Subject: Walking exoskeleton for our gait training rooms

We run gait training for people with paraplegia in several clinics, and we build and repair our own equipment. We need a tethered walking exoskeleton that moves the wearer's hips and knees while he balances on two forearm crutches. We expect to build two a year.

Wearers weigh up to 85 kg. They measure 400 to 440 mm from hip to knee, 430 to 475 mm from knee to ankle, and up to 380 mm across the hips. They walk at 0.2 m/s, and the toes must not drag. They must also be able to sit in the machine: 85 degrees of hip bend, 90 of knee bend, and 20 degrees of hip travel to the rear. From our gait records, each hip and knee needs 40 N m lasting, 80 N m for short peaks, and 230 degrees a second.

Each room has a ceiling rail with a safety line. If the wearer falls, the line must catch him and the machine together after 100 mm of slack; reckon with 3,700 N. The same rail brings 48 V DC and Ethernet. The supply can give 250 W on average. The therapist behind the wearer and the operator at the desk must each be able to cut the drive power, since the wearer's hands are busy.

The complete set, with shoes and crutches, should weigh no more than 23 kg. Without the crutches it must pass a doorway 760 mm wide at every setting. It is used indoors, in the dry.

Our fitters must be able to change a joint's drive with hand tools, and we want to keep few kinds of spares. Parts and workshop time should stay under 45,000 euros a machine.

The designer's answer:

**What a fall, a step and a stance ask**

Three cases size the structure. Standing on one foot, wearer and machine press with (85 + 23) × 9.81 = 1,060 N, at worst under the ball. The safety line pulls with 3,700 N. Each drive can push its cuff with 80 N m.

While a leg stands alone I keep its knee bent by no more than 10 degrees; the knee stops, below, allow little less. The longest leg then lies 440 × 475 × sin 10° / 912 = 40 mm off the line from hip to ankle. At the mass estimated below, its knee must hold 1,090 × 0.04 = 44 N m. That is over the lasting 40, but a leg stands alone for less than half of each stride.

**Rotary drives on the joint axes**

Screw actuators beside the leg would be slim. But the hip must turn from 20 degrees back to 85 forward. A 60 mm crank set midway has only 60 × cos 52.5° = 37 mm of lever at both ends, so 80 N m would take 2.2 kN. A coaxial rotary drive gives the same torque at every angle.

All four driven joints use the same actuator parts, with the stop lugs and the end cap set for the joint; only the front lug is made in two forms. That keeps the spares few, and it is the main choice that serves the price. Built motors come in two kinds, since the power socket and the Hall lead's gland change places: one kind suits the left hip and right knee, the other the right hip and left knee.

**Torque and speed through a flat gear**

The gear is a bought strain wave unit, size 25, 110 mm across and 22 mm long. With its flexspline held it turns the joint once in 121 motor turns. The motor gives 0.6 N m at 10.5 A and turns at 6,500 rpm.

- Speed: 230 degrees a second ask for 230 × 121 / 6 = 4,640 rpm. Greased gears of this size are usually listed to about 5,600.
- Lasting, with 70% efficiency assumed: 40 / (121 × 0.7) = 0.47 N m, about 8 A. The amplifier gives 10 A and the gear is rated at 47 N m, so both also carry the 44 N m of a stance, at about 9 A.
- Peak: 0.94 N m, about 17 A, against 20 A.

A 160 to 1 gear would need less current, but would have to turn at 6,170 rpm. A 100 to 1 gear would need about 20 A at the peak, which is all the amplifier has. The gear's own crossed roller bearing carries the link.

The doorway limits the width, so the motor is a bare stator and rotor in a turned can, with the wave generator keyed straight to its shaft. From the arm's inner face to the guard ring the drive is 129 mm deep. A coupling of 30 mm in each hip drive would bring the widest setting from 690 to 750 mm, which is too close to 760. The price of having no coupling is precision: the housing's gear seat and motor pilot are cut in one set-up, and the fits there have a nominal 0.01 mm of play.

Two encoders, on motor and output, show the gear's wind-up, from which the control works out torque. There is no brake; the safety line takes the wearer when power is cut. That he should sink slowly into it is still missed. Relays must then close the motors' windings over resistors, and these have to be sized so that the gear of a single standing knee stays within its momentary limit.

**Stops that survive a runaway**

Lugs on the output arm meet 20 mm polyurethane buffers on the housing. The stops lie a few degrees past the controlled range. If a buffer is lost, a horn on the block stops the lug 8 degrees later. A knee that met its front buffer just as it came straight would then be over-stretched. The knees therefore have a front lug of their own, which strikes 8 degrees before the leg is straight, so that the horn stops it at straight. It uses the same holes in the arm. With 2 degrees left for the control, the stance bends the knee by 10 degrees. A full-speed run-in may load the gear with about 200 N m, close to its momentary limit. That is an estimate for the bench; if the load proves higher, the buffers must be made of a softer grade.

**Legs that change length but not direction**

Each limb is a 32 mm tube sliding in a 38 mm one, both 6061. A slit collar grips them, and a screw in a slot keeps the joint axes parallel and ends the travel. Hip to knee runs from 390 to 450 mm, knee to ankle from 420 to 490, and at least 60 mm stays overlapped.

Milled sockets clamp the tubes to the joints. Two dowels 34 mm apart carry the joint's torque into each: 80 / 0.034 = 2.4 kN on a dowel.

The hip tubes are bent and slide sideways in the pelvic sockets in steps of 10 mm. Between the screw heads of the two hip drives this leaves 368 to 428 mm.

**An ankle that yields and lifts the toe**

In the stride the shank leans 19 degrees over a flat foot, so a rigid ankle would lift the heel. A driven ankle would add 1.3 kg of gear and motor to each leg, before its housing. I use a sprung pivot, free from 20 degrees up to 35 down. Its spring gives 59 N mm a degree and is wound up by 45 degrees with the foot square: 2.7 N m there, and 1.5 at the toe-up stop. A shod foot needs about 1.2.

The foot's middle lies 74 mm inboard of the leg tube. The red 7075 ankle bracket therefore bends with 1,060 × 0.085 = 90 N m. Beside its window two strips, together 26 × 18 mm, carry that at about 65 MPa. With the load under the ball, another 1,060 × 0.11 = 117 N m fore and aft adds about 16. A 7075 stirrup runs down inside the shoe to a carbon footplate, so the machine's weight goes to the floor.

**A spine for the safety line**

A 3 mm back plate, 240 mm wide, has a section modulus of 360 mm³. The line bends the trunk with about 314 N m at the pack's lower screws, which would mean 870 MPa. Two 7075 rails, 10 mm thick, take the load instead. They are 28 mm deep at the top and 42 at the pelvis, and reach about 195 MPa at those screws. From the rails the pull goes into the pelvic bar, the belt and two leg straps, in which the wearer sits.

**An open pack, and power that stays off**

Dry rooms allow an open pack: two shelves, four amplifiers on a plate between them, and a small computer stack behind. Two fans blow up through the lower shelf. Above 54 V a 4.7 ohm resistor under that shelf burns returned energy at 54² / 4.7 = 620 W, for a few seconds at a time.

Two relays in series feed the amplifiers. Each has its own loop through one contact of the button on the pack and one of the operator's. Only the operator's reset closes them again.

**Leads across moving joints**

The knee motors' leads run in conduit that bows round the front of the hip and loops again above the knee. Beside each hip a block clamps the knee's signal cable, so that the swing does not pull at its plug. The foot switches' lead is a coiled cord inside the shank, which follows the length setting.

**Making two a year**

Nothing pays for a mould or a die. Joint parts are milled or turned, flat parts laser-cut, and legs sawn from drawn tube. Guards, hoods and cuff shells are printed in nylon powder. Webbing is cut and sewn. Gears, motor sets, encoders, amplifiers, computer cards, buckles, shoes and crutches are bought.

**Assembly and service**

Each motor is closed first, then screwed into its housing. The gear is tightened crosswise while the motor turns slowly, so that it centres itself. Stops, arm and sockets follow, and the legs are built up. Rails and back plate are bolted to the pelvic bar, the legs are clamped into it, and harness and pack go on. The computer stack slides in last. To change a drive, the fitter takes off its hood, unplugs it, frees its leads and takes out the screws of its two sockets and those that locate the tubes. He then draws the drive inward off its dowels, and the sockets stay on the tubes.

**Check against the brief**

The model that follows does not have the motor relays with their resistors, nor the other sizes of cuffs, footplates and shoes; these hold up its release.

- Leg lengths: met, 390 to 450 and 420 to 490 mm. Below 413 mm from hip to knee the thigh cuff, and then the cable clip, must first be moved down the tube. Hips: met, 428 mm free at the widest setting.
- Sitting: met, 95 degrees at the hip and 100 at the knee. Hip to the rear: met, 35 degrees.
- Walking speed: a 450 mm step in 1.5 s gives 0.3 m/s, with the knee at no more than 144 degrees a second. Met on paper, to be tested with a wearer.
- Torque: met by calculation; the peak is to be confirmed on the bench.
- Speed: met by calculation, with 4,640 rpm at the gear against about 5,600; to be tested on the bench.
- Toe clearance: to be tested; the spring's margin is small at the toe-up stop, and a stronger one must go in if a toe drags.
- Doorway: met, 690 mm at the widest setting.
- Mass: missed. I estimate 26.4 kg with shoes and crutches. The stance load then rises by 3%, to 1,090 N. Will you accept the extra 3.4 kg, which the footplates carry to the floor?
- Safety line: to be proof-loaded. A notch in the rails may more than double their 195 MPa, against a yield of 503. In a single fall the metal there yields only locally; the section as a whole keeps 503 / 195 = 2.6, where fall arrest asks for 2. The pelvic bar and its screws, the belt and the leg straps with their seams have no such sum yet; they must be worked out before the proof load.
- Supply: 48 V and Ethernet met; 250 W to be tested.
- Two places to cut power: met at the pack, and at the desk once its button is wired in. I send a boxed button with two opening contacts, and the reset, with each machine; the model does not show it. The fitter screws it to the desk and joins it to the tether's loops. Until then both loops are open and the drives stay off.
- Drive change with hand tools: met, with a spare whose motor is of the kind for that joint, and whose stop lugs and end cap are set for it.
- Indoor, dry use: met; the open pack would not stand splashes.
- Price: not costed; parts and workshop hours have to be added up against the 45,000 euros before release. The same actuator parts in four joints, bought units and processes without moulds or dies serve it.

Other trade-offs remain. The hips cannot spread or turn. The hard thigh cuffs suit only thighs of about 480 to 540 mm round. The footplates and shoes are size 45. On legs without feeling a poor fit causes sores, so for other wearers the fit is missed: cuffs, footplates and shoes must come in sizes, which adds spares. The steps between the sizes, and the stirrup's room in a smaller shoe, have to be worked out.

design.py (build123d, millimetres) builds the pieces and their assembly, and ends with product, the parts list, where each made piece names the folder of its shop programs. Its other words: bodies: what moves as one, the first standing still; joins: how the copies of a body hold; joints: a tree, each at 0 in the pose drawn; stops: copies that meet at the end of a range; couples: gears, screws, belts and cables; springs: their two ends; cables: drawn only; order: each copy with the way it comes from, and how far; show: about six seconds of the product at work; beside: lies by the product; yearly: how many are made in a year; spec: the ratings, loads, sizes and flows of such a product; drives: what moves each axis; balances: it walks, flies, swims or balances; tolerances: datums, sizes and fits that matter, by piece. Part 1 of 5:

FILE: design.py
"""Tethered hip and knee walking exoskeleton: four strain wave actuators, sprung ankles, an open electronics pack.

The wearer faces -x and his left side is -y. A side is -1 (left) or 1 (right).
"""
import math

from build123d import *


# ---------------------------------------------------------------- skeleton and pose
THIGH, SHANK, ANKLE_HEIGHT = 420, 450, 110
LEG_Y = 226  # middle of the leg tubes
LEAN = 9  # the trunk leans forward
HIP_TILT = 52  # the hip actuator's neck points up and back, from the trunk's axis
POSE = {-1: {"hip": 47, "knee": 87, "ankle": 10}, 1: {"hip": 0, "knee": 10, "ankle": 19}}  # flexion, flexion, toe up
RANGE = {"hip": (-35, 95), "knee": (8, 100), "ankle": (-35, 20)}
RATIO = 121  # a 120 to 1 gear with its flexspline held
RATED, PEAK, SPEED = 40, 80, 230  # N m, N m, degrees a second

# ---------------------------------------------------------------- screws and fits
PITCH = {3: 0.5, 4: 0.7, 5: 0.8, 6: 1, 8: 1.25}
CLEAR = {3: 3.4, 4: 4.5, 5: 5.5, 6: 6.6}
SINK = {3: 6, 4: 8, 5: 9.5}  # counterbores for cap screws
CAP_HEAD = {3: (5.5, 2.5), 4: (7, 3), 5: (8.5, 4), 6: (10, 5)}  # ISO 4762: head, key
BUTTON_HEAD = {3: (5.7, 1.65, 2), 4: (7.6, 2.2, 2.5), 5: (9.5, 2.75, 3)}  # ISO 7380: head, height, key
COUNTERSUNK_HEAD = {4: (8.96, 2.48), 5: (11.2, 3.1)}  # ISO 10642: head, height
LEAD = 0.5  # lead-in chamfer of seats and pilots
SLIP = 0.03  # comes off a pilot
TRUE_FIT = 0.01  # comes off each of those that centre the wave generator in its gear
JOURNAL_FIT = 0.006  # a ground journal, k5, over its bearing's bore
DOWEL_FIT = 0.02  # stock dowel reamers are so much under and over size
SLIT, WASHER_T = 1.5, 1

# ---------------------------------------------------------------- actuator: z points away from the wearer, 0 at the gear's seat; +x is the neck
GEAR_D, GEAR_RING, GEAR_L, GEAR_FLANGE = 110, 17, 22, 3.3  # flat hat-type strain wave unit, size 25
GEAR_PCD, SPLINE_PCD, GEAR_SCREWS = 102, 76, 12
SPLINE_D, CUP_BORE, CUP_WALL = 84, 62.4, 0.6
ROLLER_Z, ROLLER = -9.5, 2.5  # the crossed rollers' track
GEAR_SEAL, SPLINE_SEAL, MOTOR_SEAL = (90, 1.5), (66, 1), (64, 1.5)  # O-rings, bore and cord
WAVE_HUB_D, WAVE_HUB_Z = 20, (-18.2, -4)

DRUM_D, DRUM_WALL, DRUM_SKIRT = 120, 8, 21
GEAR_SEAT, GEAR_SEAT_BAND, SKIRT_BORE = 8, 0.04, 114  # the gear passes the skirt freely
RELIEF_D, RELIEF = 86, 4.5  # room for the flexspline's diaphragm and the motor's four M5
LINK_W = 56  # neck, tangs and sockets
RISER_X, SOCKET_X = 69, 88
TANG_Z, TANG_T = -30, 8  # the face that carries a socket
NECK_POCKET = (71, 24, 40, 23)  # middle, length, width, depth
RISER_POCKET = (78.5, 12, 24, 19)  # the same, from the wearer's side
READER_X, READER_Y, READER_LEAD_D = 63.5, 10, 9  # the lead's plug passes its hole
SCALE_D, SCALE_T, SCALE_Z = 90, 0.2, (-28, -22)

MOTOR_D, MOTOR_PILOT_D, MOTOR_PCD, TIE_PCD = 86, 40, 56, 78
PILOT_Z, CAN_Z, CAP_Z, MOTOR_END, SPIGOT = 5, 16, 62, 72, 2
STATOR_D, STATOR_BORE, STACK_Z, END_WINDING = 70, 42, (35, 53), 5
AIR_GAP, ROTOR_BORE, ROTOR_Z, SLOTS, SLOT_D, POLES = 0.6, 24, (33, 55), 12, 8, 8
CAN_BORE, CAN_WAIST_D, CAN_WAIST_Z = 68, 75, (37, 51)
CAN_BORES = (24, 5, (18, 8))  # lighten the can's ends between its threads and ports: places, diameter, depth in front and behind
PORT_Z, PORT_ANGLE, PORT_FLAT, PORT_D, PORT_PITCH = 26, 45, 41.5, 12, 1.5  # one each side of the neck
POWER_PORT = {"hip": -1, "knee": 1}  # before or behind the neck; the Hall lead takes the other
FRONT_BEARING, FRONT_BEARING_Z = (12, 28, 8, 17.1), 10  # 6001: bore, outside, width, inner ring
REAR_BEARING, REAR_BEARING_Z = (8, 22, 7, 12.5), 61  # 608
PRELOAD_H = 1.2
ADAPTER_POCKETS = (34, 66, 11, 11)  # inside, outside, floor, the ribs between them
SHAFT_BORES = (6, 17.4, 4.5, 21)  # lighten the rotor's seat: count, circle, diameter, depth
CAP_RECESS = (28, 64, 67)  # inside, outside, floor
SHAFT_END, SHAFT_TAIL, WAVE_SEAT_D, ENCODER_SHAFT_D = -18, 85, 10, 6
KEY, KEY_L, KEY_DEPTH, KEY_Z = 3, 10, 1.8, -11  # DIN 6885 A
ENCODER_D, ENCODER_H, ENCODER_PCD, ENCODER_TURN = 30, 16, 46, 135
ENCODER_HUB_D, ENCODER_SET_Z, ENCODER_SET_ANGLE = 11, 5.5, 150  # the wheel's hub and its set screw
GUARD_D, GUARD_BORE, GUARD_Z, GUARD_ROUND, GUARD_WALL = 106, 68, (63, 91), 9, 2  # it stands 3 over the encoder
ENCODER_LEAD_Z, GUARD_WINDOW = 12, 11  # the lead lies in a notch of the ring, and is tied there through a window

FLANGE_RIM, FLANGE_POCKET, ARM_PILOT_D, ARM_PILOT = 3, 4, 60, 3
ARM_POCKET = (44, 57, 128, 6)  # lightens the rim opposite the link: radii, from what angle, depth
LUG_R, LUG_IN, LUG_T, LUG_STEP, LUG_END = 53.5, 47, 8, 15, 6  # lugs are set round the arm in steps of 15 degrees; how many degrees they reach past their last hole
LUG_HOLES = {"Front": 15, "Rear": 16, "Knee front": 23}  # so far behind the face that strikes begins a row of dowel, screw, screw and dowel
LUG_ENDS = {"hip": ("Front", "Rear"), "knee": ("Knee front", "Rear")}
LUG_DOWEL_D, LUG_DOWEL_L = 5, 14
LUG_ANGLE = {"hip": (90, 46), "knee": (143, 31)}  # striking faces from the link's axis: in front, behind. They meet their buffers 2 to 4 degrees past the controller's range, the knee's front one 8 degrees before the leg is straight
LUG_HEAD, HEEL_REACH = ((83, 0, 2), (92, 32, 3), (73, 63, 2), (58, 54, 2), (70, 37, 3.2), (63, 32, 3.2), (40, 37)), 92  # the front lug's hooked block, from its striking face round to the drum
STOP_ANGLE, STOP_Z, STOP_T, STOP_H, STOP_HORN, STOP_END = 45, -25.5, 17, 20, 7, 90
HORN_R, HORN_AFTER = (48, 59), 8  # the horn stops the lug so many degrees later, should a buffer be lost
STOP_SCREW_X, STOP_SCREW_Z = 78, 5
STOP_DOWEL_D, STOP_DOWEL_L, STOP_DOWEL_X, STOP_DOWEL_DEPTH = 3, 12, 5.5, 7  # two dowels keep the horn 1 clear of the drum and of the arm
# Run into with the motor at its full speed, the rotor's 15 J squeeze a buffer by 8 and load the gear with about 200 N m, its momentary rating; the peak torque squeezes it by 3.
BUFFER_R, BUFFER_T, LUG_FACE_T = (63, 81), 20, 7
TIE_THREAD, SHAFT_THREAD, STOP_THREAD, JUNCTION_THREAD = 7, 10.5, 10, 7  # depths
ADAPTER_SEAT, CAP_SCREW_SEAT, GUARD_SEAT, READER_SEAT = 11.2, 66.8, 76.8, -25.8  # heads of the M3

JUNCTION_X, JUNCTION_L, JUNCTION_SCREW, JUNCTION_LIFT, BOARD_T = 68, 36, (72, 24), 3, 1.6
HOOD_X, HOOD_FLANGE_X, HOOD_R, HOOD_T, HOOD_CABLE_Z = (48, 122), 60, 18.5, 2, 5
HOOD_STEP_X, HOOD_H, HOOD_ROUND = 88, 26, 9  # its second step is as wide as the socket that it covers
LEAD_PLUG_X, LEAD_PLUG_Y = 54.5, {"encoder": -11.5, "foot": 0, "hall": 11.5}  # under the hood
CONDUIT_D, SIGNAL_D, LEAD_D, LEAD_PLAY = 15, 8, 3, 0.4
# A cable tie holds each conduit, each signal cable and each sensor's lead to a post
TIE_POST = {CONDUIT_D: (10, 2, 3), SIGNAL_D: (10, 2, 3), LEAD_D: (8, 3, 2)}  # length, thickness, head
TIE_STRAP, TIE_HEAD = {SIGNAL_D: (3.6, 1.2), LEAD_D: (2.5, 1)}, {SIGNAL_D: (6.4, 6.2, 4.6), LEAD_D: (4.5, 4.5, 3.5)}
TIE_STRAP[CONDUIT_D], TIE_HEAD[CONDUIT_D] = TIE_STRAP[SIGNAL_D], TIE_HEAD[SIGNAL_D]

# ---------------------------------------------------------------- links
OUTER_D, OUTER_WALL, OUTER_BORE, INNER_D, INNER_WALL, TUBE_PLAY = 38, 3, 32.2, 32, 2, 0.1
THIGH_TUBE_L, SHANK_TUBE_L = 94, 137
THIGH_INNER_L, SHANK_INNER_L, TUBE_CHAMFER = 240, 205, 1
THIGH_SETTING, SHANK_SETTING = (-30, 30), (-30, 40)  # a screw in the collar runs in a slot: it keeps the axes parallel, and 60 of overlap
LOCATE_D, LOCATE_SINK, GUIDE_SEAT = 5.2, (11, 3.5), 24  # a screw's tip in a cross hole clocks each tube in its socket
TUBE_SLOT_W, TUBE_SLOT_L = 3, 36
SOCKET_L, SOCKET_BASE, SOCKET_WALL = 36, 22, 3.5
SOCKET_SCREW, SOCKET_SHOULDER, SOCKET_WAIST = (10, 23), 18, (9, 21.5)  # waist: width, from the axis
SOCKET_SEAT = {INNER_D: 11, OUTER_D: 16}  # of its screws, which leaves 5 of wall at the shoulder
SOCKET_DOWEL_D, SOCKET_DOWEL_L, SOCKET_DOWEL_Y, SOCKET_DOWEL_BORE, SOCKET_DOWEL_DEPTH = 4, 12, 17, 4.05, 7  # two dowels carry a joint's torque into its socket
COLLAR_D, COLLAR_L, COLLAR_EAR, COLLAR_EAR_W, COLLAR_SCREW, COLLAR_SEAT = 46, 26, 35, 18, (28, 6.5), 7
COLLAR_SLIT = 4  # the ears stay apart when the collar has closed the slotted tube on the inner one
CLIP_L, CLIP_WALL, CLIP_AT = 10, 2.5, 180
CLIP_PLAY, CLIP_SCREW, CLIP_EAR = 0.2, 25.5, 5
# Behind each hip socket a split block holds the knee's signal cable. Its foot lies under the socket's two pinch screws.
CLAMP_FOOT, CLAMP_Y, CLAMP_Z, CLAMP_CAP, CLAMP_ROUND = 4, (LINK_W / 2 + 1, 53), 16, 8, 3  # the foot's thickness; from the tube's axis; the heights of block and cap
CLAMP_SCREW, CLAMP_GAP = 7.5, 0.4  # from the cable; the cap squeezes its jacket by so much
CLIP_EYES = ((0, 34), (15, 31))
GUIDE_SPIGOT, GUIDE_WALL, GUIDE_PLAY, GUIDE_HOLE, GUIDE_POST = 5, 2, 0.2, 10, (14, 14)  # the foot lead's guide in the top of the shank; its post: from the tube's end, from its axis

# A cuff's z runs along the limb, +x points at the leg tube, and the shell sweeps round toward +y.
CUFF = {"thigh": {"r": 85, "high": 64, "loop": 296, "folds": (80, 12), "at": 213, "turn": 14},  # lined, for a thigh of 480 to 540 round; turned back about the tube
        "shank": {"r": 64, "high": 80, "loop": 178, "folds": (24, 66), "at": 144, "turn": 0}}
CUFF_STRAPS = {"thigh": ("Thigh strap", "Thigh strap tab"), "shank": ("Calf strap tab", "Calf strap")}
SHELL_T, SHELL_SPAN, SHELL_SPOT, CUFF_PAD_T = 3, (-50, 135), 0.5, 6
CUFF_FOOT, CUFF_REACH, CUFF_SCREWS = 8, 95, (50, 85)
CUFF_BAND, CUFF_SWELL = 5, 5.5  # the band's outside is off centre by the second: it is 11 thick at its root and 4.5 at its tip
CUFF_FOOT_HOLE = 24
STRAP_W, STRAP_T, STRAP_ENDS, RIVET_ANGLES, RIVET_Z = 50, 1.5, (114, 331), (124, 321), 14
LOOP_WIRE, LOOP_SPAN, LOOP_RUN, STRAP_FLAT = 3, 12, 6, 2  # the run: so far behind a bar the tail lies on the strap again
FOLD_PLAY, SEAM_GAP, CLOSURE_T = 0.05, 0.25, 1.5  # round a bar; between two layers of webbing; closed hook and loop tape
LONG_STRAP, CLOSURE_FROM = {"thigh": 0, "shank": 1}, 6  # which of the two closes with hook and loop tape, and how many degrees behind its fold

# The ankle's x runs up the shank, and z points away from the wearer.
ANKLE_R, ANKLE_TOP, ANKLE_TOP_W, ANKLE_SEAT, ANKLE_STEP, ANKLE_BEVEL = 27, 155, 44, 120, 114, 1.5
ANKLE_FACE, ANKLE_BLADE, ANKLE_HUB, ANKLE_BACK, ANKLE_EAR, ANKLE_EAR_W = 20, 2, -6, -17, -28, 28
ANKLE_POCKET, ANKLE_POCKET_W, ANKLE_FLOOR, ANKLE_WINDOW, ANKLE_RIB = (36, 106), 28, 8, 80, 4
ANKLE_ROOT = 6  # radius where the blade, which the stance bends with 90 N m, meets the tube's block
PINCH_X, PINCH_Z, CHEEK_SCREWS = (128, 146), -22.5, (53, 63)
CHEEK_DOWEL_X = (44, 72)  # two dowels carry the stop's torque from the cheek into the bracket
ANKLE_SLIT, FOOT_LEAD_D, FOOT_LEAD_AT, ANKLE_LOCATE_X, CHEEK_THREAD = -13, 9, (0, -9), 137, 11.5
PIN_D, PIN_HEAD_D, PIN_HEAD_T, PIN_THREAD, PIN_SLOT, PIN_TURN = 16, 28, 3, 8, (3, 1.5), 120
PIN_PLAY, PIN_SEAT, ANKLE_PLAY = 0.04, 4, 0.15  # off its journal, how deep that enters the cheek, beside each bush
BUSH_D, BUSH_L, BUSH_FLANGE, BUSH_WALL = 18, 12, 24, 1  # two flanged composite bushes 16 x 18 x 12
SPRING_R, SPRING_WIRE, SPRING_COILS, SPRING_ROOM, SPRING_FLOOR, SPRING_TIP = 18.5, 3.5, 4, 43, 12, 4
SPRING_WIND = 45
CHEEK_T, CHEEK_WEB, CHEEK_R, CHEEK_W, CHEEK_BLOCK = 12, 6, 14, 18, (38, 78)
CHEEK_STOP_ANGLE, CHEEK_STOP_R, CHEEK_DOWEL_D, CHEEK_DOWEL_L = 30, (25.5, 35), 6, 16  # the stirrup's shoulders meet this wedge
STIRRUP_Z, STIRRUP_T, STIRRUP_R, STIRRUP_SHOULDER, STIRRUP_BOSS_D = -11.5, 10, 22, 36, 26
STIRRUP_CRANK, STIRRUP_ROOT = (-27, -16), 3  # under the pin it steps inward, over the shoe's collar; the radius in its corners
UPRIGHT_W, UPRIGHT_T, UPRIGHT_OUT = 48, 6, 39  # it runs down inside the shoe: its outer face, from the foot's middle
STIRRUP_FOOT, STIRRUP_FLOOR, STIRRUP_IN, STIRRUP_RIB = -84, 6, 12, (12, 38)  # its floor under the arch: front, thickness, past the foot's middle; the rib along it: height in front and behind
FOOTPLATE_SCREWS = ((-72, -30, 14), (-21, 3))
FOOT_IN, SOLE_T, FOOTPLATE_T, INSOLE_T = 74, 22, 3, 2  # the foot's middle lies inboard of the leg tube
# Footplate and insole, as on the left foot, whose outer side is -y
FOOT_PLAN = ((68, -38, 37), (68, 38, 37), (-45, 38, 150), (-135, 46, 110), (-206, 33, 36), (-206, -16, 24), (-142, -44, 80), (-60, -38, 150))
SWITCH_D, SWITCH_T, SWITCH_X, SWITCH_LEAD_WAY = 25, 5, (44, -142), 5
# The shoe in levels above its bed: height, heel, toe, half width at heel, half width at ball.
SOLE = ((-22, 60, -172, 43, 51), (-17, 74, -194, 46, 54), (-8, 83, -211, 48, 55), (4, 86, -220, 49, 55), (16, 83, -221, 48, 54), (30, 76, -214, 46, 51))
UPPER = ((0, 74, -215, 44, 50), (14, 76, -217, 45, 50), (27, 75, -208, 45, 48), (39, 73, -174, 45, 45), (54, 70, -138, 45, 42), (70, 67, -112, 43, 37), (88, 64, -90, 37, 30), (106, 60, -70, 30, 24))
MIDSOLE_TOP = ((90, 29), (20, 26, 200), (-40, 15, 200), (-100, 3, 200), (-192, 3, 40), (-228, 19))  # it cups the heel, and turns up round the toe
ARCH, TREAD_GROOVES, OUTSOLE_Z = (-36, 7, 90), (-104, -126, -148, 24, 44), -14  # the arch: middle, height, radius
COLLAR, COLLAR_TILT, COLLAR_PAD = ((90, 95), (56, 95, 8), (42, 64, 24), (-30, 64, 30), (-58, 112)), 8, (8, 2)  # it dips under the ankle bones, lower on the outer side; its padded rim: width, height
UPPER_WALL, SEAM = 4, (1.5, 0.8)  # a seam's width and depth
UPPER_SEAMS, LACE_Z = ((-180, 20), (-116, -35), (-70, -35), (30, 25)), (46, 56, 67, 78, 89)  # toe cap, two side panels, heel counter: where each starts, and its slant

# ---------------------------------------------------------------- trunk: origin between the hips, x back, z up the spine
BACK_X, BACK_Z, BACK_T, BACK_W, BACK_WAIST = 119, 70, 3, 240, 160
BACK_PATH = (120, (100, -12), 20, (100, 24), 20, (100, -12), 90, (115, -40), 45)  # flats and (inside radius, angle)
BACK_WINDOW = (15, 66, 64)  # over the spine: from the lower edge, into the flat behind the shoulder blades, width
NECK_WINDOW = 12  # a second, as wide, follows the top bend and ends in a corner of this radius on the flats each side
BACK_BARS, BACK_BAR = (2, 4), (8, 5)  # cross it on these flats of the path: width, radius at their roots
BACK_PAD_T, BACK_PAD_FROM = 10, 104
PELVIS_T, PELVIS_H, PELVIS_W, PELVIS_SOCKET_Y, PELVIS_WINDOW = 10, 60, 250, 102, (22, 36)
HIP_BEND, HIP_TUBE_WALL, HIP_TUBE_END, WIDTH_STEPS = 71, 2.5, 62, (-10, 0, 10, 20)
RAIL_Y, RAIL_T, RAIL_DEEP, RAIL_EYE = 45, 10, 28, 38
RAIL_FOOT_DEEP, RAIL_WAIST, RAIL_TAPER_Z = (22, 44), (37, 190), 280  # it deepens toward the pelvis, where the overhead line bends it with 260 N m: at its end and at its top screw; depth and height; from where
RAIL_FOOT_Z, RAIL_PACK_Z, RAIL_TOP_AT = (-22, 0, 22), (310, 402), 15  # screws
BACK_POST_Y, BACK_POST_Z = 57, (324, 394)  # posts tie the back plate to the pack, so that the rails' stretched edge has no threads there
RAIL_HOLES, RAIL_HOLES_ANGLE, RAIL_HOLE_D = ((157, 132, 12), (149, 168, 18), (142, 193, 18), (140, 218, 18), (138, 242, 16), (137, 265, 15), (136, 288, 14), (136, 333, 14), (136, 356, 14), (136, 379, 14)), (12, 23, 34), 14  # x, z and diameter; in the bend
LIFT_D, LIFT_EYE_D, LIFT_LEAN = 16, 26, -8
BELT_W, BELT_T, BELT_Z, BELT_PATH = 75, 4, 120, (40, (80, -90), 58, (80, -90), 170, (80, -90), 58, (80, -90), 40)  # it closes on 900 to 1080 round
BELT_SCREW, BELT_PLATE, BELT_SPACER = (66, 18), (52, 24, 4), (5.3, 10, 3)  # a plate each side squeezes the belt by 1 and is drawn tight on spacers, its screws sunk
SACRAL_FILLER, SACRAL_PAD = (70, 66, 3), (74, 168, 10)  # between those plates, and over them
LEG_STRAP_Y, LEG_STRAP_TILT, LEG_STRAP_DROP, LEG_STRAP_R, LEG_STRAP_TAIL = 64, 11, 144, 75, 25  # they pass between the legs, so that the overhead line carries the pelvis
LEG_PIN, LEG_SLEEVE, LEG_EAR = 62, (5.3, 10, 40), (6, 7)  # each ends in a sewn loop round a sleeve on a bolt, so far down the strap, between two ears of the pelvic bar: width, length past the bolt
LEG_SEAM, LEG_LOOP_RUN = 60, 21  # a box seam of 1.5 widths closes that loop
LEG_TAB, LEG_SLANT = (18, 60, 30, 20), 20  # a doubled tab is sewn inside the belt: from how far above the screws' middle, how long, its bend, its length below that; the strap follows the groin
SHOULDER_Y, SHOULDER_T, SHOULDER_FROM = 88, 4, 5
SHOULDER_SLOPE = 25  # of the chest, and so of the side straps
SHOULDER_PATH = (42, (40, -50), 26, (95, SHOULDER_SLOPE - 90), 84)
SHOULDER_SCREWS = (10, 27)
SIDE_W, SIDE_Z, SIDE_FROM, SIDE_R, SIDE_SCREWS = 38, 358, 85, (50, 70), (10, 26)
WING_L = 55  # a wing as wide as the belt comes round each side from the back plate, and reaches so far along the ribs
SIDE_AT, SIDE_END, SIDE_FLAT, SIDE_TAB, SIDE_TAIL, ADJUSTER_SPAN = 64, 40, 36, 68, 60, 16  # an adjuster under each arm, with 100 of tail
CHEST_W, CHEST_AT = 25, 30  # down the shoulder straps' last flat
BUCKLE_L, BUCKLE_H, BUCKLE_CHEEK = {STRAP_W: 96, CHEST_W: 64}, 12, 3.5
# Buckles and adjusters lock by a knurled bar that slides in slots: the strap's pull draws it against a toothed lip, and the tail is pinched between them.
LOCK_BAR, LOCK_RUN, LOCK_LIP, LOCK_TRAVEL, LOCK_BITE, LOCK_TEETH = 5, 11, (-14, -2), 3, 0.3, (8, 20, 32)  # the lip, from the bar; how deep it bites; the angles of its grooves
CHEST_L, CHEST_TAIL, WAIST_SEWN, WAIST_TAIL = 92, 50, 52, 30

PACK_X, PACK_DEEP, PACK_W, PACK_Z, PACK_H = 150, 147, 244, 350, 126  # PACK_Z: midway between the shelves
SHELF_T, WALL_T, SHELF_SCREWS_Y = 3, 6, (-100, -60, 60, 100)
GUSSET, GUSSET_Y, GUSSET_SCREW = 36, 117, 26
AMP, AMP_Y, AMP_SCREW_Z, AMP_PLUG_L = (42, 33, 97), (-85, -22, 22, 85), 54, 23  # deep, wide, high
POST_D, POST_CHAMFER, SHELF_POST, BOARD_POST_L = 8, 0.4, (264, 117), 90
INTERFACE, INTERFACE_POSTS = (226, 108), (108, 48)
CARD, CARD_Y, CARD_GAP = (90, 96), 55, 15  # PC/104
CARD_HOLES = [(-40, -42.9), (40, -42.9), (-36.2, 42.9), (37.5, 42.9)]  # PC/104, from the card's middle
POWER_X, POWER, POWER_POSTS = 212, (100, 200), (45, 94)
FAN, FAN_T, FAN_HOLES, FAN_Y = 80, 25, 71.5, 45
GRILLE_WIRE, GRILLE_RINGS = 1.6, (20, 34, 48, 62, 76)  # a fan's finger guard
INLET_X, INLET_W, INLET_H, INLET_T = (118, 200), 72, 56, 4  # the tether's bracket: a roof on a wall and a leg
INLET_LEG, INLET_FOOT, INLET_HOLES = (172, 184), 11, [(164, 42), (194, 42), (178, -42)]
TETHER_X, TETHER_D, TETHER_THREAD, BUTTON_X, BUTTON_D = 140, 17, 25, 179, 22
HOLDER_X, HOLDER_SCREWS, HOLDER_T = 229, 10, 5
LOOM_WAY, SUPPLY_WAY = (220, 240, 30, 100), (186, 236, 89, 106)  # clear ways through the shelves, each side
EDGING_T, EDGING_LIP = 1, 1.5  # the rubber that lines them
BRAKE, BRAKE_X, BRAKE_SCREW = (30, 80, 13), 281, 45  # the brake resistor, cooled by the lower shelf
BUSHING, BUSHING_X = (17, 20, 23), 283  # bore, hole, head

# ---------------------------------------------------------------- crutches: z runs up from the tip, the grip points to -x
CRUTCH_D, CRUTCH_LOW_D, CRUTCH_WALL = 25, 21, 1.6
CRUTCH_COLLAR_Z, CRUTCH_BEND_Z, CRUTCH_BEND, CRUTCH_ARM = 430, 1015, 8, 170
CRUTCH_HOLES, CRUTCH_HOLE_D, CRUTCH_HOLE_ANGLE = (515, 29, 10), 7, -160  # first, step, count; a spring button stands in the first
CRUTCH_SLEEVE, CRUTCH_RIVETS, CRUTCH_RIVET_ANGLE = (28, 954, 1008), (972, 998), -55  # diameter, from, to
CRUTCH_GRIP_Z, CRUTCH_GRIP_TILT, CRUTCH_GRIP_L, CRUTCH_STUB = 982, 12, 118, (20, 100)  # the stub that carries the grip: diameter, length
CRUTCH_STEM, CRUTCH_BALL, CRUTCH_NECK = 62, 18, 9  # the cuff swivels on a ball
CRUTCH_CUFF, CRUTCH_CUFF_AT, CRUTCH_LINER = (61, 44, 3), (87, 6), (3, 13)  # radius, height, wall; its middle and its top, from the ball; the liner: thickness, how far it stands over
CRUTCH_AT = {-1: ((-340, -570), (-25, -457, 969), 0), 1: ((-522, 824), (-243, 306, 834), -22)}  # tip on the floor, toward the bend, turned about itself
CRUTCH_CUFF_TURN = {-1: (-2, -13, 0), 1: (-26, -12, 40)}

# ---------------------------------------------------------------- sizes that follow
STANCE = (POSE[1]["hip"] - LEAN, POSE[1]["hip"] - LEAN - POSE[1]["knee"])
HIP_Z = ANKLE_HEIGHT + THIGH * math.cos(math.radians(STANCE[0])) + SHANK * math.cos(math.radians(STANCE[1]))
TUBE_Z, JUNCTION_Z, LUG_Z = TANG_Z + SOCKET_BASE, DRUM_WALL + JUNCTION_LIFT, TANG_Z + LUG_T / 2
LOCATE_SEAT = TANG_Z - TANG_T + LOCATE_SINK[1]
SOCKET_MID, TANG_END = SOCKET_X + SOCKET_L / 2, SOCKET_X + SOCKET_L
BACK_REAR = BACK_X + BACK_T
PELVIS_X = BACK_REAR + PELVIS_T + SOCKET_BASE
PELVIS_Z = PELVIS_X / math.tan(math.radians(HIP_TILT))
HIP_TUBE = (math.hypot(PELVIS_X, PELVIS_Z) - SOCKET_X - HIP_BEND, LEG_Y - HIP_BEND - HIP_TUBE_END)  # its two straights
STIRRUP_BOSS = SPRING_FLOOR - BUSH_WALL - ANKLE_PLAY - STIRRUP_Z  # its top, from the stirrup's middle
CHEEK_Z = STIRRUP_Z - STIRRUP_T / 2 - BUSH_WALL - ANKLE_PLAY
STIRRUP_H = ANKLE_HEIGHT - SOLE_T - FOOTPLATE_T
FOOT_MIDDLE = -FOOT_IN - STIRRUP_Z  # from the stirrup's middle
SHELF_Z = (PACK_Z - PACK_H / 2 - SHELF_T, PACK_Z + PACK_H / 2)  # undersides
UP = (Align.CENTER, Align.CENTER, Align.MIN)
FLIP = Rot(180, 0, 0)
ALONG_X = Plane.YZ  # its x and y are the piece's y and z
ALONG_Y = Plane.ZX  # its x and y are the piece's z and x


# ================================================================ drawing helpers
def polar(r, angle):
    return r * math.cos(math.radians(angle)), r * math.sin(math.radians(angle))


def bolt_circle(d, count, start=0):
    return [polar(d / 2, start + 360 * k / count) for k in range(count)]


def four(x, y, middle=(0, 0)):
    return [(middle[0] + i * x, middle[1] + j * y) for i in (-1, 1) for j in (-1, 1)]


def both_sides(half):
    """A closed list of corners from those on +y."""
    return [*half, *[(c[0], -c[1], *c[2:]) for c in reversed(half)]]


def outline(corners):
    """A face from corners (x, y) or (x, y, radius)."""
    points, ends = [Vector(c[0], c[1]) for c in corners], []
    for k, corner in enumerate(corners):
        here = points[k]
        if len(corner) == 2:
            ends.append((here, None, here))
            continue
        back, on = (points[k - 1] - here).normalized(), (points[(k + 1) % len(points)] - here).normalized()
        half = math.radians(back.get_angle(on)) / 2
        run = corner[2] / math.tan(half)
        ends.append((here + back * run, here + (back + on).normalized() * (corner[2] / math.sin(half) - corner[2]), here + on * run))
    edges = []
    for (start, middle, end), following in zip(ends, ends[1:] + ends[:1]):
        if middle is not None:
            edges.append(Edge.make_three_point_arc(start, middle, end))
        if (following[0] - end).length > 1e-6:
            edges.append(Edge.make_line(end, following[0]))
    face = Face(Wire(edges))
    return face if face.normal_at().Z > 0 else -face


def chamfered(section):
    """The corners (radius, z) of a turned section; a third number breaks that corner by so much."""
    points, out = [Vector(c[0], c[1]) for c in section], []
    for k, corner in enumerate(section):
        ways = [points[k - 1], points[(k + 1) % len(points)]] if len(corner) == 3 else []
        out += [points[k] + (p - points[k]).normalized() * corner[2] for p in ways] or [points[k]]
    return [(p.X, p.Y) for p in out]


def turn(section, mode=Mode.ADD):
    """Revolves a section about z."""
    revolve(Plane.XZ * outline(chamfered(section)), Axis.Z, mode=mode)


def slab(corners, z0, z1, plane=Plane.XY, mode=Mode.ADD):
    """Extrudes an outline from z0 to z1 of the plane."""
    extrude(plane.offset(z0) * outline(corners), z1 - z0, dir=plane.z_dir, mode=mode)


def rounded(x0, x1, y0, y1, r=0):
    return [(x, y, r) if r else (x, y) for x, y in ((x0, y0), (x1, y0), (x1, y1), (x0, y1))]


def rod(d, z0, z1, spots=((0, 0),), plane=Plane.XY, mode=Mode.ADD):
    with Locations(*[plane.location * Pos(x, y, (z0 + z1) / 2) for x, y in spots]):
        Cylinder(d / 2, abs(z1 - z0), mode=mode)


def hole(d, z0, z1, spots=((0, 0),), plane=Plane.XY):
    rod(d, z0, z1, spots, plane, Mode.SUBTRACT)


def drilled_depth(thread, depth):
    return abs(depth) + 3 * PITCH[thread]


def blind_thread(thread, mouth, depth, spots=((0, 0),), plane=Plane.XY):
    """A tapped hole at its major diameter, and the tap drill's room beyond it."""
    hole(thread, mouth, mouth + depth, spots, plane)
    hole(thread - PITCH[thread], mouth, mouth + math.copysign(drilled_depth(thread, depth), depth), spots, plane)


def lead_in(d, mouth, way, plane=Plane.XY):
    """Chamfers the mouth of a bore that runs from there up (way 1) or down (-1)."""
    with Locations(plane.location * Pos(0, 0, mouth) * Rot(0 if way > 0 else 180, 0, 0)):
        Cone(d / 2 + LEAD, d / 2, LEAD, align=UP, mode=Mode.SUBTRACT)


def hexagon(across, z0, z1, mode=Mode.ADD, start=0):
    slab([polar(across / math.sqrt(3), start + 60 * k) for k in range(6)], z0, z1, mode=mode)


def ring(outside, inside, z0, z1, mode=Mode.ADD):
    turn(rounded(inside / 2, outside / 2, z0, z1), mode)


def radial(angle):
    """The plane whose z points outward at this angle about z, and whose y is z."""
    return Plane((0, 0, 0), (*polar(1, angle + 90), 0), (*polar(1, angle), 0))


def along(path, thick, move, part=0.0):
    """Where the underside of a bent strip is, so far into a move (mm on a flat, degrees in a bend). It starts along +x, and a positive angle bends it up."""
    place = Location()
    for k, step in enumerate(path[:move + 1]):
        if isinstance(step, tuple):
            radius, angle = (step[0] + thick if step[1] > 0 else -step[0]), (step[1] if k < move else math.copysign(part, step[1]))
            place *= Pos(0, 0, radius) * Rot(0, -angle, 0) * Pos(0, 0, -radius)
        else:
            place *= Pos(step if k < move else part, 0, 0)
    return place


def strip_side(path, thick):
    """The side view of a bent strip, in the plane y = 0."""
    sides = ([], [])
    for k, step in enumerate(path):
        size = abs(step[1]) if isinstance(step, tuple) else step
        for edges, z in zip(sides, (0, thick)):
            a, b, c = ((along(path, thick, k, f * size) * Pos(0, 0, z)).position for f in (0, 0.5, 1))
            edges.append(Edge.make_three_point_arc(a, b, c) if isinstance(step, tuple) else Edge.make_line(a, c))
    ends = [Edge.make_line(sides[0][k] @ at, sides[1][k] @ at) for k, at in ((0, 0), (-1, 1))]
    return Face(Wire([*sides[0], *sides[1], *ends]))


def strip(path, thick, width, holes=()):
    """A bent strip with holes (move, how far into it, y, diameter)."""
    extrude(Pos(0, -width / 2, 0) * strip_side(path, thick), width, dir=(0, 1, 0))
    for move, part, y, d in holes:
        hole(d, -1, thick + 1, [(0, y)], Plane(along(path, thick, move, part)))


# ================================================================ actuator: made pieces
GEAR_HOLES = bolt_circle(GEAR_PCD, GEAR_SCREWS, 15)
SPLINE_HOLES = bolt_circle(SPLINE_PCD, GEAR_SCREWS, 15)
MOTOR_HOLES, TIE_HOLES, GUARD_HOLES = bolt_circle(MOTOR_PCD, 4, 45), bolt_circle(TIE_PCD, 4), bolt_circle(TIE_PCD, 3, ENCODER_TURN + 180)
ENCODER_HOLES = bolt_circle(ENCODER_PCD, 2, ENCODER_TURN + 90)
READER_HOLES = [(READER_X, side * READER_Y) for side in (-1, 1)]
JUNCTION_HOLES = [(JUNCTION_SCREW[0], side * JUNCTION_SCREW[1]) for side in (-1, 1)]
STOP_HOLES = [(STOP_Z + side * STOP_SCREW_Z, STOP_SCREW_X) for side in (-1, 1)]
STOP_DOWELS = [(STOP_Z, STOP_SCREW_X + side * STOP_DOWEL_X) for side in (-1, 1)]
TANG_MIDDLE = [(SOCKET_MID, 0)]
SOCKET_HOLES = four(*SOCKET_SCREW, (SOCKET_MID, 0))
SOCKET_DOWELS = [(0, side * SOCKET_DOWEL_Y) for side in (-1, 1)]
TANG_DOWELS = [(SOCKET_MID, y) for _, y in SOCKET_DOWELS]
LUG_RING = [polar(LUG_R, LUG_STEP * k) for k in range(-8, 9)]


def keyhole(length):
    """The drum's outline with a neck along +x."""
    with BuildSketch() as sketch:
        Circle(DRUM_D / 2)
        add(outline(rounded(0, length, -LINK_W / 2, LINK_W / 2, 3 * (length == TANG_END))))
        fillet(sketch.vertices().filter_by(lambda v: abs(math.hypot(v.X, v.Y) - DRUM_D / 2) < 0.01 and v.X > 0), 10)
    return sketch.sketch


def socket_seat():
    """Threads and dowel holes for a tube socket, and for the screw that locates its tube."""
    hole(5, TANG_Z - TANG_T, TANG_Z, SOCKET_HOLES + TANG_MIDDLE)
    hole(LOCATE_SINK[0], TANG_Z - TANG_T, LOCATE_SEAT, TANG_MIDDLE)
    hole(SOCKET_DOWEL_D - DOWEL_FIT, TANG_Z - TANG_T, TANG_Z, TANG_DOWELS)


def groove_sizes(seal):
    """Inside, outside and depth of a face groove that squeezes its O-ring by 22%."""
    bore, cord = seal
    return bore - 0.4 * cord, bore + 2.4 * cord, 0.78 * cord


def seal_groove(seal, face, way):
    inside, outside, deep = groove_sizes(seal)
    ring(outside, inside, face, face + way * deep, Mode.SUBTRACT)


def make_actuator_housing():
    middle, long, wide, deep = NECK_POCKET
    with BuildPart() as housing:
        extrude(Plane.XY.offset(-DRUM_SKIRT) * keyhole(SOCKET_X), DRUM_SKIRT + DRUM_WALL)
        slab(rounded(RISER_X, SOCKET_X, -LINK_W / 2, LINK_W / 2), TANG_Z, -DRUM_SKIRT)
        slab(both_sides([(RISER_X, LINK_W / 2), (TANG_END, LINK_W / 2, 3)]), TANG_Z - TANG_T, TANG_Z)
        hole(SKIRT_BORE, -DRUM_SKIRT, -GEAR_SEAT)
        hole(GEAR_D, -GEAR_SEAT, 0)  # the gear's outer ring
        hole(RELIEF_D, 0, RELIEF)
        hole(MOTOR_PILOT_D, 0, DRUM_WALL)  # H6, the motor's pilot
        lead_in(GEAR_D, -GEAR_SEAT, 1)
        lead_in(MOTOR_PILOT_D, DRUM_WALL, -1)
        hole(4, 0, DRUM_WALL, GEAR_HOLES)
        hole(CLEAR[5], 0, DRUM_WALL, MOTOR_HOLES)
        slab(rounded(middle - long / 2, middle + long / 2, -wide / 2, wide / 2, 4.5), DRUM_WALL - deep, DRUM_WALL, mode=Mode.SUBTRACT)
        x, across, span, down = RISER_POCKET
        slab(rounded(x - across / 2, x + across / 2, -span / 2, span / 2, across / 2), TANG_Z - TANG_T, TANG_Z - TANG_T + down, mode=Mode.SUBTRACT)
        hole(3, -DRUM_SKIRT, DRUM_WALL - deep, READER_HOLES)
        hole(READER_LEAD_D, -DRUM_SKIRT, DRUM_WALL - deep, [(READER_X, 0)])
        blind_thread(3, DRUM_WALL, -JUNCTION_THREAD, JUNCTION_HOLES)
        for side in (-1, 1):
            blind_thread(5, side * LINK_W / 2, -side * STOP_THREAD, STOP_HOLES, ALONG_Y)
            hole(STOP_DOWEL_D - DOWEL_FIT, side * LINK_W / 2, side * (LINK_W / 2 - STOP_DOWEL_DEPTH), STOP_DOWELS, ALONG_Y)
        socket_seat()
    return housing.part


ADAPTER_BORE = FRONT_BEARING[1] + 0.02  # the outer ring is bonded
STATOR_SEAT = STATOR_D + 0.05  # and so is the stator
ADAPTER_SECTION = [(12, PILOT_Z), (MOTOR_PILOT_D / 2 - TRUE_FIT / 2, PILOT_Z, LEAD), (MOTOR_PILOT_D / 2 - TRUE_FIT / 2, DRUM_WALL), (MOTOR_D / 2, DRUM_WALL, 0.3),
                   (MOTOR_D / 2, CAN_Z, 0.3), (STATOR_SEAT / 2 - TRUE_FIT / 2, CAN_Z), (STATOR_SEAT / 2 - TRUE_FIT / 2, CAN_Z + SPIGOT, LEAD),
                   (ADAPTER_BORE / 2, CAN_Z + SPIGOT, LEAD), (ADAPTER_BORE / 2, FRONT_BEARING_Z), (12, FRONT_BEARING_Z)]


def make_motor_adapter_plate():
    inside, outside, floor, rib = ADAPTER_POCKETS
    with BuildPart() as plate:
        turn(ADAPTER_SECTION)
        with BuildSketch(Plane.XY.offset(floor)) as pockets:
            Circle(outside / 2)
            Circle(inside / 2, mode=Mode.SUBTRACT)
            with PolarLocations(MOTOR_PCD / 2, len(MOTOR_HOLES), 45):
                Rectangle(outside / 2, rib, mode=Mode.SUBTRACT)
            fillet(pockets.vertices(), 3.5)
        extrude(amount=CAN_Z, mode=Mode.SUBTRACT)
        seal_groove(MOTOR_SEAL, DRUM_WALL, 1)
        hole(5, DRUM_WALL, CAN_Z + SPIGOT, MOTOR_HOLES)
        hole(CLEAR[3], DRUM_WALL, CAN_Z, TIE_HOLES)
        hole(SINK[3], DRUM_WALL, ADAPTER_SEAT, TIE_HOLES)
    return plate.part


CAN_SECTION = [(STATOR_SEAT / 2, CAN_Z, LEAD), (MOTOR_D / 2, CAN_Z, 0.3), (MOTOR_D / 2, CAN_WAIST_Z[0]), (CAN_WAIST_D / 2, CAN_WAIST_Z[0]),
               (CAN_WAIST_D / 2, CAN_WAIST_Z[1]), (MOTOR_D / 2, CAN_WAIST_Z[1]), (MOTOR_D / 2, CAP_Z, 0.3), (CAN_BORE / 2, CAP_Z, LEAD),
               (CAN_BORE / 2, STACK_Z[1]), (STATOR_SEAT / 2, STACK_Z[1])]


def can_bores(port_room):
    """Where the can's wall is free: not at a tie screw, and so many degrees from a port."""
    angles = [360 * k / CAN_BORES[0] - 180 for k in range(CAN_BORES[0])]
    return [polar(TIE_PCD / 2, angle) for angle in angles if angle % 90 and abs(abs(angle) - PORT_ANGLE) >= port_room]


CAN_ENDS = ((CAN_Z, 1, CAN_BORES[2][0], can_bores(20)), (CAP_Z, -1, CAN_BORES[2][1], can_bores(0)))  # face, way, depth, spots


def make_motor_can():
    with BuildPart() as can:
        turn(CAN_SECTION)
        for face, way, deep, spots in CAN_ENDS:
            hole(CAN_BORES[1], face, face + way * deep, spots)
        blind_thread(3, CAN_Z, TIE_THREAD, TIE_HOLES)
        blind_thread(3, CAP_Z, -TIE_THREAD, TIE_HOLES)
        for side in (-1, 1):
            slab(rounded(-20, 20, CAN_Z, 2 * PORT_Z - CAN_Z), PORT_FLAT, MOTOR_D, radial(side * PORT_ANGLE), Mode.SUBTRACT)
            hole(PORT_D, STATOR_BORE / 2, MOTOR_D, [(0, PORT_Z)], radial(side * PORT_ANGLE))
    return can.part


CAP_SEAT = REAR_BEARING_Z + REAR_BEARING[2] + PRELOAD_H
CAP_BORE = REAR_BEARING[1] + TRUE_FIT  # the outer ring slides under the wave washer's push
CAP_SECTION = [(CAP_BORE / 2, CAP_Z - SPIGOT, LEAD), (CAN_BORE / 2 - TRUE_FIT / 2, CAP_Z - SPIGOT, LEAD), (CAN_BORE / 2 - TRUE_FIT / 2, CAP_Z),
               (MOTOR_D / 2, CAP_Z, 0.3), (MOTOR_D / 2, MOTOR_END, LEAD), (7, MOTOR_END), (7, CAP_SEAT), (CAP_BORE / 2, CAP_SEAT)]


def make_motor_end_cap():
    inside, outside, floor = CAP_RECESS
    with BuildPart() as cap:
        turn(CAP_SECTION)
        ring(outside, inside, CAP_Z - SPIGOT, floor, Mode.SUBTRACT)
        hole(CLEAR[3], CAP_Z, MOTOR_END, TIE_HOLES)
        hole(SINK[3], CAP_SCREW_SEAT, MOTOR_END, TIE_HOLES)
        hole(3, CAP_Z, MOTOR_END, GUARD_HOLES + ENCODER_HOLES)
    return cap.part


SHAFT_STEPS = [(WAVE_SEAT_D - JOURNAL_FIT, WAVE_HUB_Z[1]), (FRONT_BEARING[0] + JOURNAL_FIT, FRONT_BEARING_Z + FRONT_BEARING[2]), (15, ROTOR_Z[0] - 2), (27, ROTOR_Z[0]),
               (ROTOR_BORE - SLIP, ROTOR_Z[1]), (11, REAR_BEARING_Z), (REAR_BEARING[0] + JOURNAL_FIT, CAP_SEAT), (ENCODER_SHAFT_D - SLIP, SHAFT_TAIL)]  # diameter, up to z
SHAFT_GROUND = (0, 1, 6)  # the wave generator's seat and the two journals


def shaft_section(stock=0):
    """As finished, or with so much stock a side for grinding."""
    section, start = [(0, SHAFT_END)], SHAFT_END
    for k, (d, end) in enumerate(SHAFT_STEPS):
        before = SHAFT_STEPS[k - 1][0] if k else 0
        after = SHAFT_STEPS[k + 1][0] if k + 1 < len(SHAFT_STEPS) else 0
        extra = stock * (k in SHAFT_GROUND)
        section += [(d / 2 + extra, start, 0.3 + extra)[:2 + (d > before)], (d / 2 + extra, end, 0.3 + extra)[:2 + (d > after)]]
        start = end
    return section + [(0, SHAFT_TAIL)]


def make_motor_shaft():
    count, circle, d, deep = SHAFT_BORES
    with BuildPart() as shaft:
        turn(shaft_section())
        hole(d, ROTOR_Z[1] - deep, ROTOR_Z[1], bolt_circle(circle, count))
        blind_thread(4, SHAFT_END, SHAFT_THREAD)
        slab(rounded(-KEY / 2, KEY / 2, KEY_Z - KEY_L / 2, KEY_Z + KEY_L / 2, KEY / 2), WAVE_SEAT_D / 2 - KEY_DEPTH, WAVE_SEAT_D, ALONG_X, Mode.SUBTRACT)
    return shaft.part


FLANGE_SECTION = [(0, TANG_Z + 1.5), (ARM_PILOT_D / 2 - 4, TANG_Z + 1.5), (ARM_PILOT_D / 2 - 4, TANG_Z - ARM_PILOT), (ARM_PILOT_D / 2 - SLIP / 2, TANG_Z - ARM_PILOT, LEAD),
                  (ARM_PILOT_D / 2 - SLIP / 2, TANG_Z), (SCALE_D / 2 - SCALE_T, TANG_Z, LEAD), (SCALE_D / 2 - SCALE_T, FLANGE_RIM - GEAR_L, 0.3),
                  (SPLINE_D / 2, FLANGE_RIM - GEAR_L, LEAD), (SPLINE_D / 2, -GEAR_L), (CUP_BORE / 2 + 0.8, -GEAR_L),
                  (CUP_BORE / 2 + 0.8, -GEAR_L - FLANGE_POCKET), (0, -GEAR_L - FLANGE_POCKET)]


def make_output_flange():
    with BuildPart() as flange:
        turn(FLANGE_SECTION)
        hole(CLEAR[4], TANG_Z, -GEAR_L, SPLINE_HOLES)
    return flange.part


def make_output_arm():
    inner, (inside, outside, start, deep) = TANG_Z - TANG_T, ARM_POCKET
    with BuildPart() as arm:
        extrude(Plane.XY.offset(inner) * keyhole(TANG_END), TANG_T)
        hole(ARM_PILOT_D, inner, TANG_Z)  # H7
        lead_in(ARM_PILOT_D, TANG_Z, -1)
        hole(CLEAR[4], inner, TANG_Z, SPLINE_HOLES)
        hole(SINK[4], inner, inner + 4, SPLINE_HOLES)
        hole(LUG_DOWEL_D + DOWEL_FIT, inner, TANG_Z, LUG_RING)
        with BuildSketch(Plane.XY.offset(TANG_Z)) as pocket:
            Circle(outside)
            Circle(inside, mode=Mode.SUBTRACT)
            add(outline([(0, 0), *both_sides([polar(DRUM_D, start), (DRUM_D, DRUM_D)])]), mode=Mode.SUBTRACT)
            fillet(pocket.vertices().filter_by(lambda v: abs(v.Y) > 1), 5.5)
        extrude(amount=-deep, mode=Mode.SUBTRACT)
        socket_seat()
    return arm.part


def lug_holes(end, face=0, way=1):
    """The dowels and the screws of the front or rear lug, whose face lies at this angle."""
    row = [polar(LUG_R, face + way * (LUG_HOLES[end] + k * LUG_STEP)) for k in range(4)]
    return row[::3], row[1:3]

def lug(end, head):
    """A segment of the arm's rim that strikes with its face on +x, and the head that stands out of the drum."""
    span, (dowels, screws) = LUG_HOLES[end] + 3 * LUG_STEP + LUG_END, lug_holes(end)
    with BuildSketch() as sketch:
        Circle(DRUM_D / 2)
        add(outline([(0, 0), (DRUM_D, 0), polar(DRUM_D, span)]), mode=Mode.INTERSECT)
        add(outline(head))
        Circle(LUG_IN, mode=Mode.SUBTRACT)
        roots = sketch.vertices().filter_by(lambda v: abs(math.hypot(v.X, v.Y) - DRUM_D / 2) < 0.01 and 1 < math.degrees(math.atan2(v.Y, v.X)) < span - 1)
        fillet(roots, 3.5)
    extrude(Plane.XY.offset(-LUG_T / 2) * sketch.sketch, LUG_T)
    hole(4, -LUG_T, LUG_T, screws)
    hole(LUG_DOWEL_D - DOWEL_FIT, -LUG_T, LUG_T, dowels)


def front_stop_lug(end):
    head = [(LUG_IN, 0), *LUG_HEAD]
    with BuildPart() as front:
        slab(head, -STOP_H / 2, STOP_H / 2)
        hole(2 * BUFFER_R[0], -STOP_H / 2, STOP_H / 2)  # the block passes outside the drum
        lug(end, head)
    return front.part


def make_front_stop_lug():
    return front_stop_lug("Front")


def make_knee_front_stop_lug():
    """Strikes 8 degrees sooner, so that the horn still guards the knee if its buffer is lost."""
    return front_stop_lug("Knee front")


def make_rear_stop_lug():
    near, far = BUFFER_R
    with BuildPart() as rear:
        lug("Rear", [(LUG_R, 0), (HEEL_REACH, 0, 3), (HEEL_REACH, 14, 5), (LUG_R - 4, 20)])
        slab([(near, 0), (far, 0), (far, LUG_FACE_T), (near + 8, LUG_FACE_T), (near, 2.5)], -STOP_H / 2, STOP_H / 2)  # its back is cut away for the arm's neck
    return rear.part


def stop_face(r):
    """A point of the stop block's face, one buffer behind the plane in which a lug meets it."""
    return tuple(a + b for a, b in zip(polar(r, STOP_ANGLE), polar(BUFFER_T, STOP_ANGLE - 90)))


BLOCK_HOLES, BLOCK_DOWELS = ([(z - STOP_Z, x) for z, x in spots] for spots in (STOP_HOLES, STOP_DOWELS))


def make_stop_block():
    flank, back, rim = LINK_W / 2, LINK_W / 2 + STOP_T, HORN_R[1]
    body = [stop_face(rim + (back - stop_face(rim)[1]) / math.sin(math.radians(STOP_ANGLE))), (STOP_SCREW_X + 6, back, 3), (STOP_END, flank + 8, 3), (STOP_END, flank)]
    horn = [polar(r, STOP_ANGLE - HORN_AFTER) for r in HORN_R]
    with BuildPart() as block:
        slab([stop_face(BUFFER_R[0]), *body, (DRUM_D / 2 + 1, flank)], -STOP_H / 2, STOP_H / 2)
        slab([*horn, (*stop_face(rim), 3.5), *body, (RISER_X - 3, flank, 5), (56, 18, 3), (46, 18)], -STOP_HORN / 2, STOP_HORN / 2)  # the horn passes between the drum's rim and the arm
        hole(CLEAR[5], flank, back, BLOCK_HOLES, ALONG_Y)
        hole(STOP_DOWEL_D + DOWEL_FIT, flank, flank + STOP_DOWEL_DEPTH, BLOCK_DOWELS, ALONG_Y)
    return block.part


def make_stop_buffer():
    with BuildPart() as buffer:
        slab(rounded(*BUFFER_R, -STOP_H / 2, STOP_H / 2), 0, BUFFER_T)
    return buffer.part


GUARD_POST = Plane(Rot(0, 0, ENCODER_TURN) * Location(Plane((TIE_PCD / 2 + 1, 0, MOTOR_END + ENCODER_LEAD_Z), (0, -1, 0), (1, 0, 0))))


def make_guard_ring():
    """A hollow ring, open toward the end cap."""
    (low, high), inner, outer, bore, w = GUARD_Z, GUARD_BORE / 2, GUARD_D / 2, MOTOR_D / 2 + 0.3, GUARD_WALL
    notch, lead, r = Plane(Rot(0, 0, ENCODER_TURN)), MOTOR_END + ENCODER_LEAD_Z - LEAD_D / 2, LEAD_D / 2
    with BuildPart() as guard:
        revolve(Plane.XZ * outline([(bore, low), (outer, low, GUARD_ROUND), (outer, high, GUARD_ROUND), (inner, high, w + 1), (inner, MOTOR_END), (inner + w, MOTOR_END),
                                    (inner + w, high - w), (outer - w, high - w, GUARD_ROUND - w), (outer - w, low + w, GUARD_ROUND - w), (bore, low + w)]), Axis.Z)
        rod(9.4, MOTOR_END, high - w, GUARD_HOLES)
        slab(rounded(inner + w, outer - w - 1, -GUARD_WINDOW / 2, GUARD_WINDOW / 2, 2), lead, high, notch, Mode.SUBTRACT)
        slab(rounded(0, outer, -r - LEAD_PLAY / 2, r + LEAD_PLAY / 2), lead, high, notch, Mode.SUBTRACT)
        slab(rounded(inner + 1, outer - 1, -r, r), lead - TIE_POST[LEAD_D][1], lead, notch)  # the bar that the lead is tied to
        hole(CLEAR[3], MOTOR_END, high, GUARD_HOLES)
        hole(SINK[3] + 0.2, GUARD_SEAT, high, GUARD_HOLES)
    return guard.part


def make_junction_board():
    with BuildPart() as board:
        slab(rounded(-JUNCTION_L / 2, JUNCTION_L / 2, -LINK_W / 2, LINK_W / 2, 2), 0, BOARD_T)
        hole(3.2, 0, BOARD_T, [(x - JUNCTION_X, y) for x, y in JUNCTION_HOLES])
    return board.part


def tie_post(plane, root=0, d=SIGNAL_D):
    """Stands along the plane's z beside a cable, on its +y side."""
    (long, thick, head), r = TIE_POST[d], d / 2
    slab(rounded(-r, r, r, r + thick), root, long, plane)
    slab(rounded(-r - thick, r + thick, r, r + thick), long - head, long, plane)


HOOD_POST = Plane((HOOD_X[1], 0, HOOD_CABLE_Z), (0, 1, 0), (1, 0, 0))
LEAD_POSTS = {lead: Plane((LEAD_PLUG_X, y, HOOD_R + HOOD_T), (0, -1, 0), (0, 0, 1)) for lead, y in LEAD_PLUG_Y.items()}


def make_junction_hood():
    """Two steps: the first covers the board and its plugs, the second the signal cable's plug and the socket."""
    steps = ((HOOD_X[0], HOOD_STEP_X + 2 * HOOD_T, HOOD_R + HOOD_T, HOOD_R + HOOD_T, HOOD_R - 4), (HOOD_STEP_X, HOOD_X[1], LINK_W / 2, HOOD_H, HOOD_ROUND))  # from, to, half width, height, radius
    with BuildPart() as hood:
        slab(rounded(HOOD_FLANGE_X, HOOD_STEP_X, -LINK_W / 2, LINK_W / 2), 0, HOOD_T)
        for post in LEAD_POSTS.values():
            tie_post(post, 0, LEAD_D)
        plinth = LEAD_PLUG_Y["hall"] + LEAD_D
        slab(rounded(LEAD_PLUG_X + LEAD_D / 2, HOOD_FLANGE_X + HOOD_T, -plinth, plinth, 1), HOOD_R / 2, HOOD_R + HOOD_T)  # the posts stand on it
        for wall, mode in ((0, Mode.ADD), (HOOD_T, Mode.SUBTRACT)):
            for start, end, half, high, r in steps:
                slab([(wall - half, 0), (half - wall, 0), (half - wall, high - wall, r - wall), (wall - half, high - wall, r - wall)], start + wall, end - wall, ALONG_X, mode)
        for y in LEAD_PLUG_Y.values():  # the plugged leads come up through these slots
            r = (LEAD_D + LEAD_PLAY) / 2
            slab(rounded(HOOD_X[0], LEAD_PLUG_X + LEAD_D / 2, y - r, y + r), 0, HOOD_R + HOOD_T, mode=Mode.SUBTRACT)
        slab(rounded(-HOOD_R + 7, HOOD_R - 7, -4, HOOD_CABLE_Z + SIGNAL_D / 2, 4), HOOD_X[1] - HOOD_T, HOOD_X[1], ALONG_X, Mode.SUBTRACT)  # it lifts off over the plugged cable
        tie_post(HOOD_POST)
        hole(CLEAR[3], 0, HOOD_T, JUNCTION_HOLES)
    return hood.part


def make_cable_tie(d):
    (wide, thick), (across, long, high), (post, back, head), r = TIE_STRAP[d], TIE_HEAD[d], TIE_POST[d], d / 2
    top, start = r + back, (post - head - wide) / 2
    with BuildPart() as tie:
        for more, mode in ((thick, Mode.ADD), (0, Mode.SUBTRACT)):
            slab([(-r - more, -r - more, r + more), (r + more, -r - more, r + more), (r + more, top + more), (-r - more, top + more)], start, start + wide, mode=mode)
        slab(rounded(-across / 2, across / 2, top, top + high), start + (wide - long) / 2, start + (wide + long) / 2)
    return tie.part


# ================================================================ actuator: bought pieces
def make_flexspline():
    r = CUP_BORE / 2
    with BuildPart() as hat:
        turn([(r, 0.5 - GEAR_L), (r + CUP_WALL, 0.5 - GEAR_L), (r + CUP_WALL, -CUP_WALL), (SPLINE_D / 2 + 1, -CUP_WALL), (SPLINE_D / 2 + 1, -GEAR_FLANGE),
              (GEAR_D / 2 - TRUE_FIT / 2, -GEAR_FLANGE), (GEAR_D / 2 - TRUE_FIT / 2, 0, LEAD), (r, 0, 0.3)])
        seal_groove(GEAR_SEAL, 0, -1)
        hole(CLEAR[4], -GEAR_FLANGE, 0, GEAR_HOLES)
    return hat.part


def make_output_bearing_ring():
    r = SPLINE_D / 2
    with BuildPart() as outer:
        turn([(r + 1, -GEAR_RING), (GEAR_D / 2 - TRUE_FIT / 2, -GEAR_RING, LEAD), (GEAR_D / 2 - TRUE_FIT / 2, -GEAR_FLANGE), (r + 1, -GEAR_FLANGE),
              (r + 1, ROLLER_Z + ROLLER + 0.95), (r - ROLLER + 0.05, ROLLER_Z), (r + 1, ROLLER_Z - ROLLER - 0.95)])  # with its crossed rollers
        hole(CLEAR[4], -GEAR_RING, -GEAR_FLANGE, GEAR_HOLES)
    return outer.part


def make_circular_spline():
    r, bore = SPLINE_D / 2 - SLIP / 2, CUP_BORE / 2 + CUP_WALL + 0.1
    with BuildPart() as spline:
        turn([(bore, -GEAR_L), (r, -GEAR_L, LEAD), (r, ROLLER_Z - ROLLER), (r - ROLLER, ROLLER_Z), (r, ROLLER_Z + ROLLER), (r, -4),
              (bore + 1.5, -4), (bore + 1.5, -14), (bore, -15)])
        seal_groove(SPLINE_SEAL, -GEAR_L, 1)
        hole(4, -GEAR_L, 9 - GEAR_L, SPLINE_HOLES)
    return spline.part
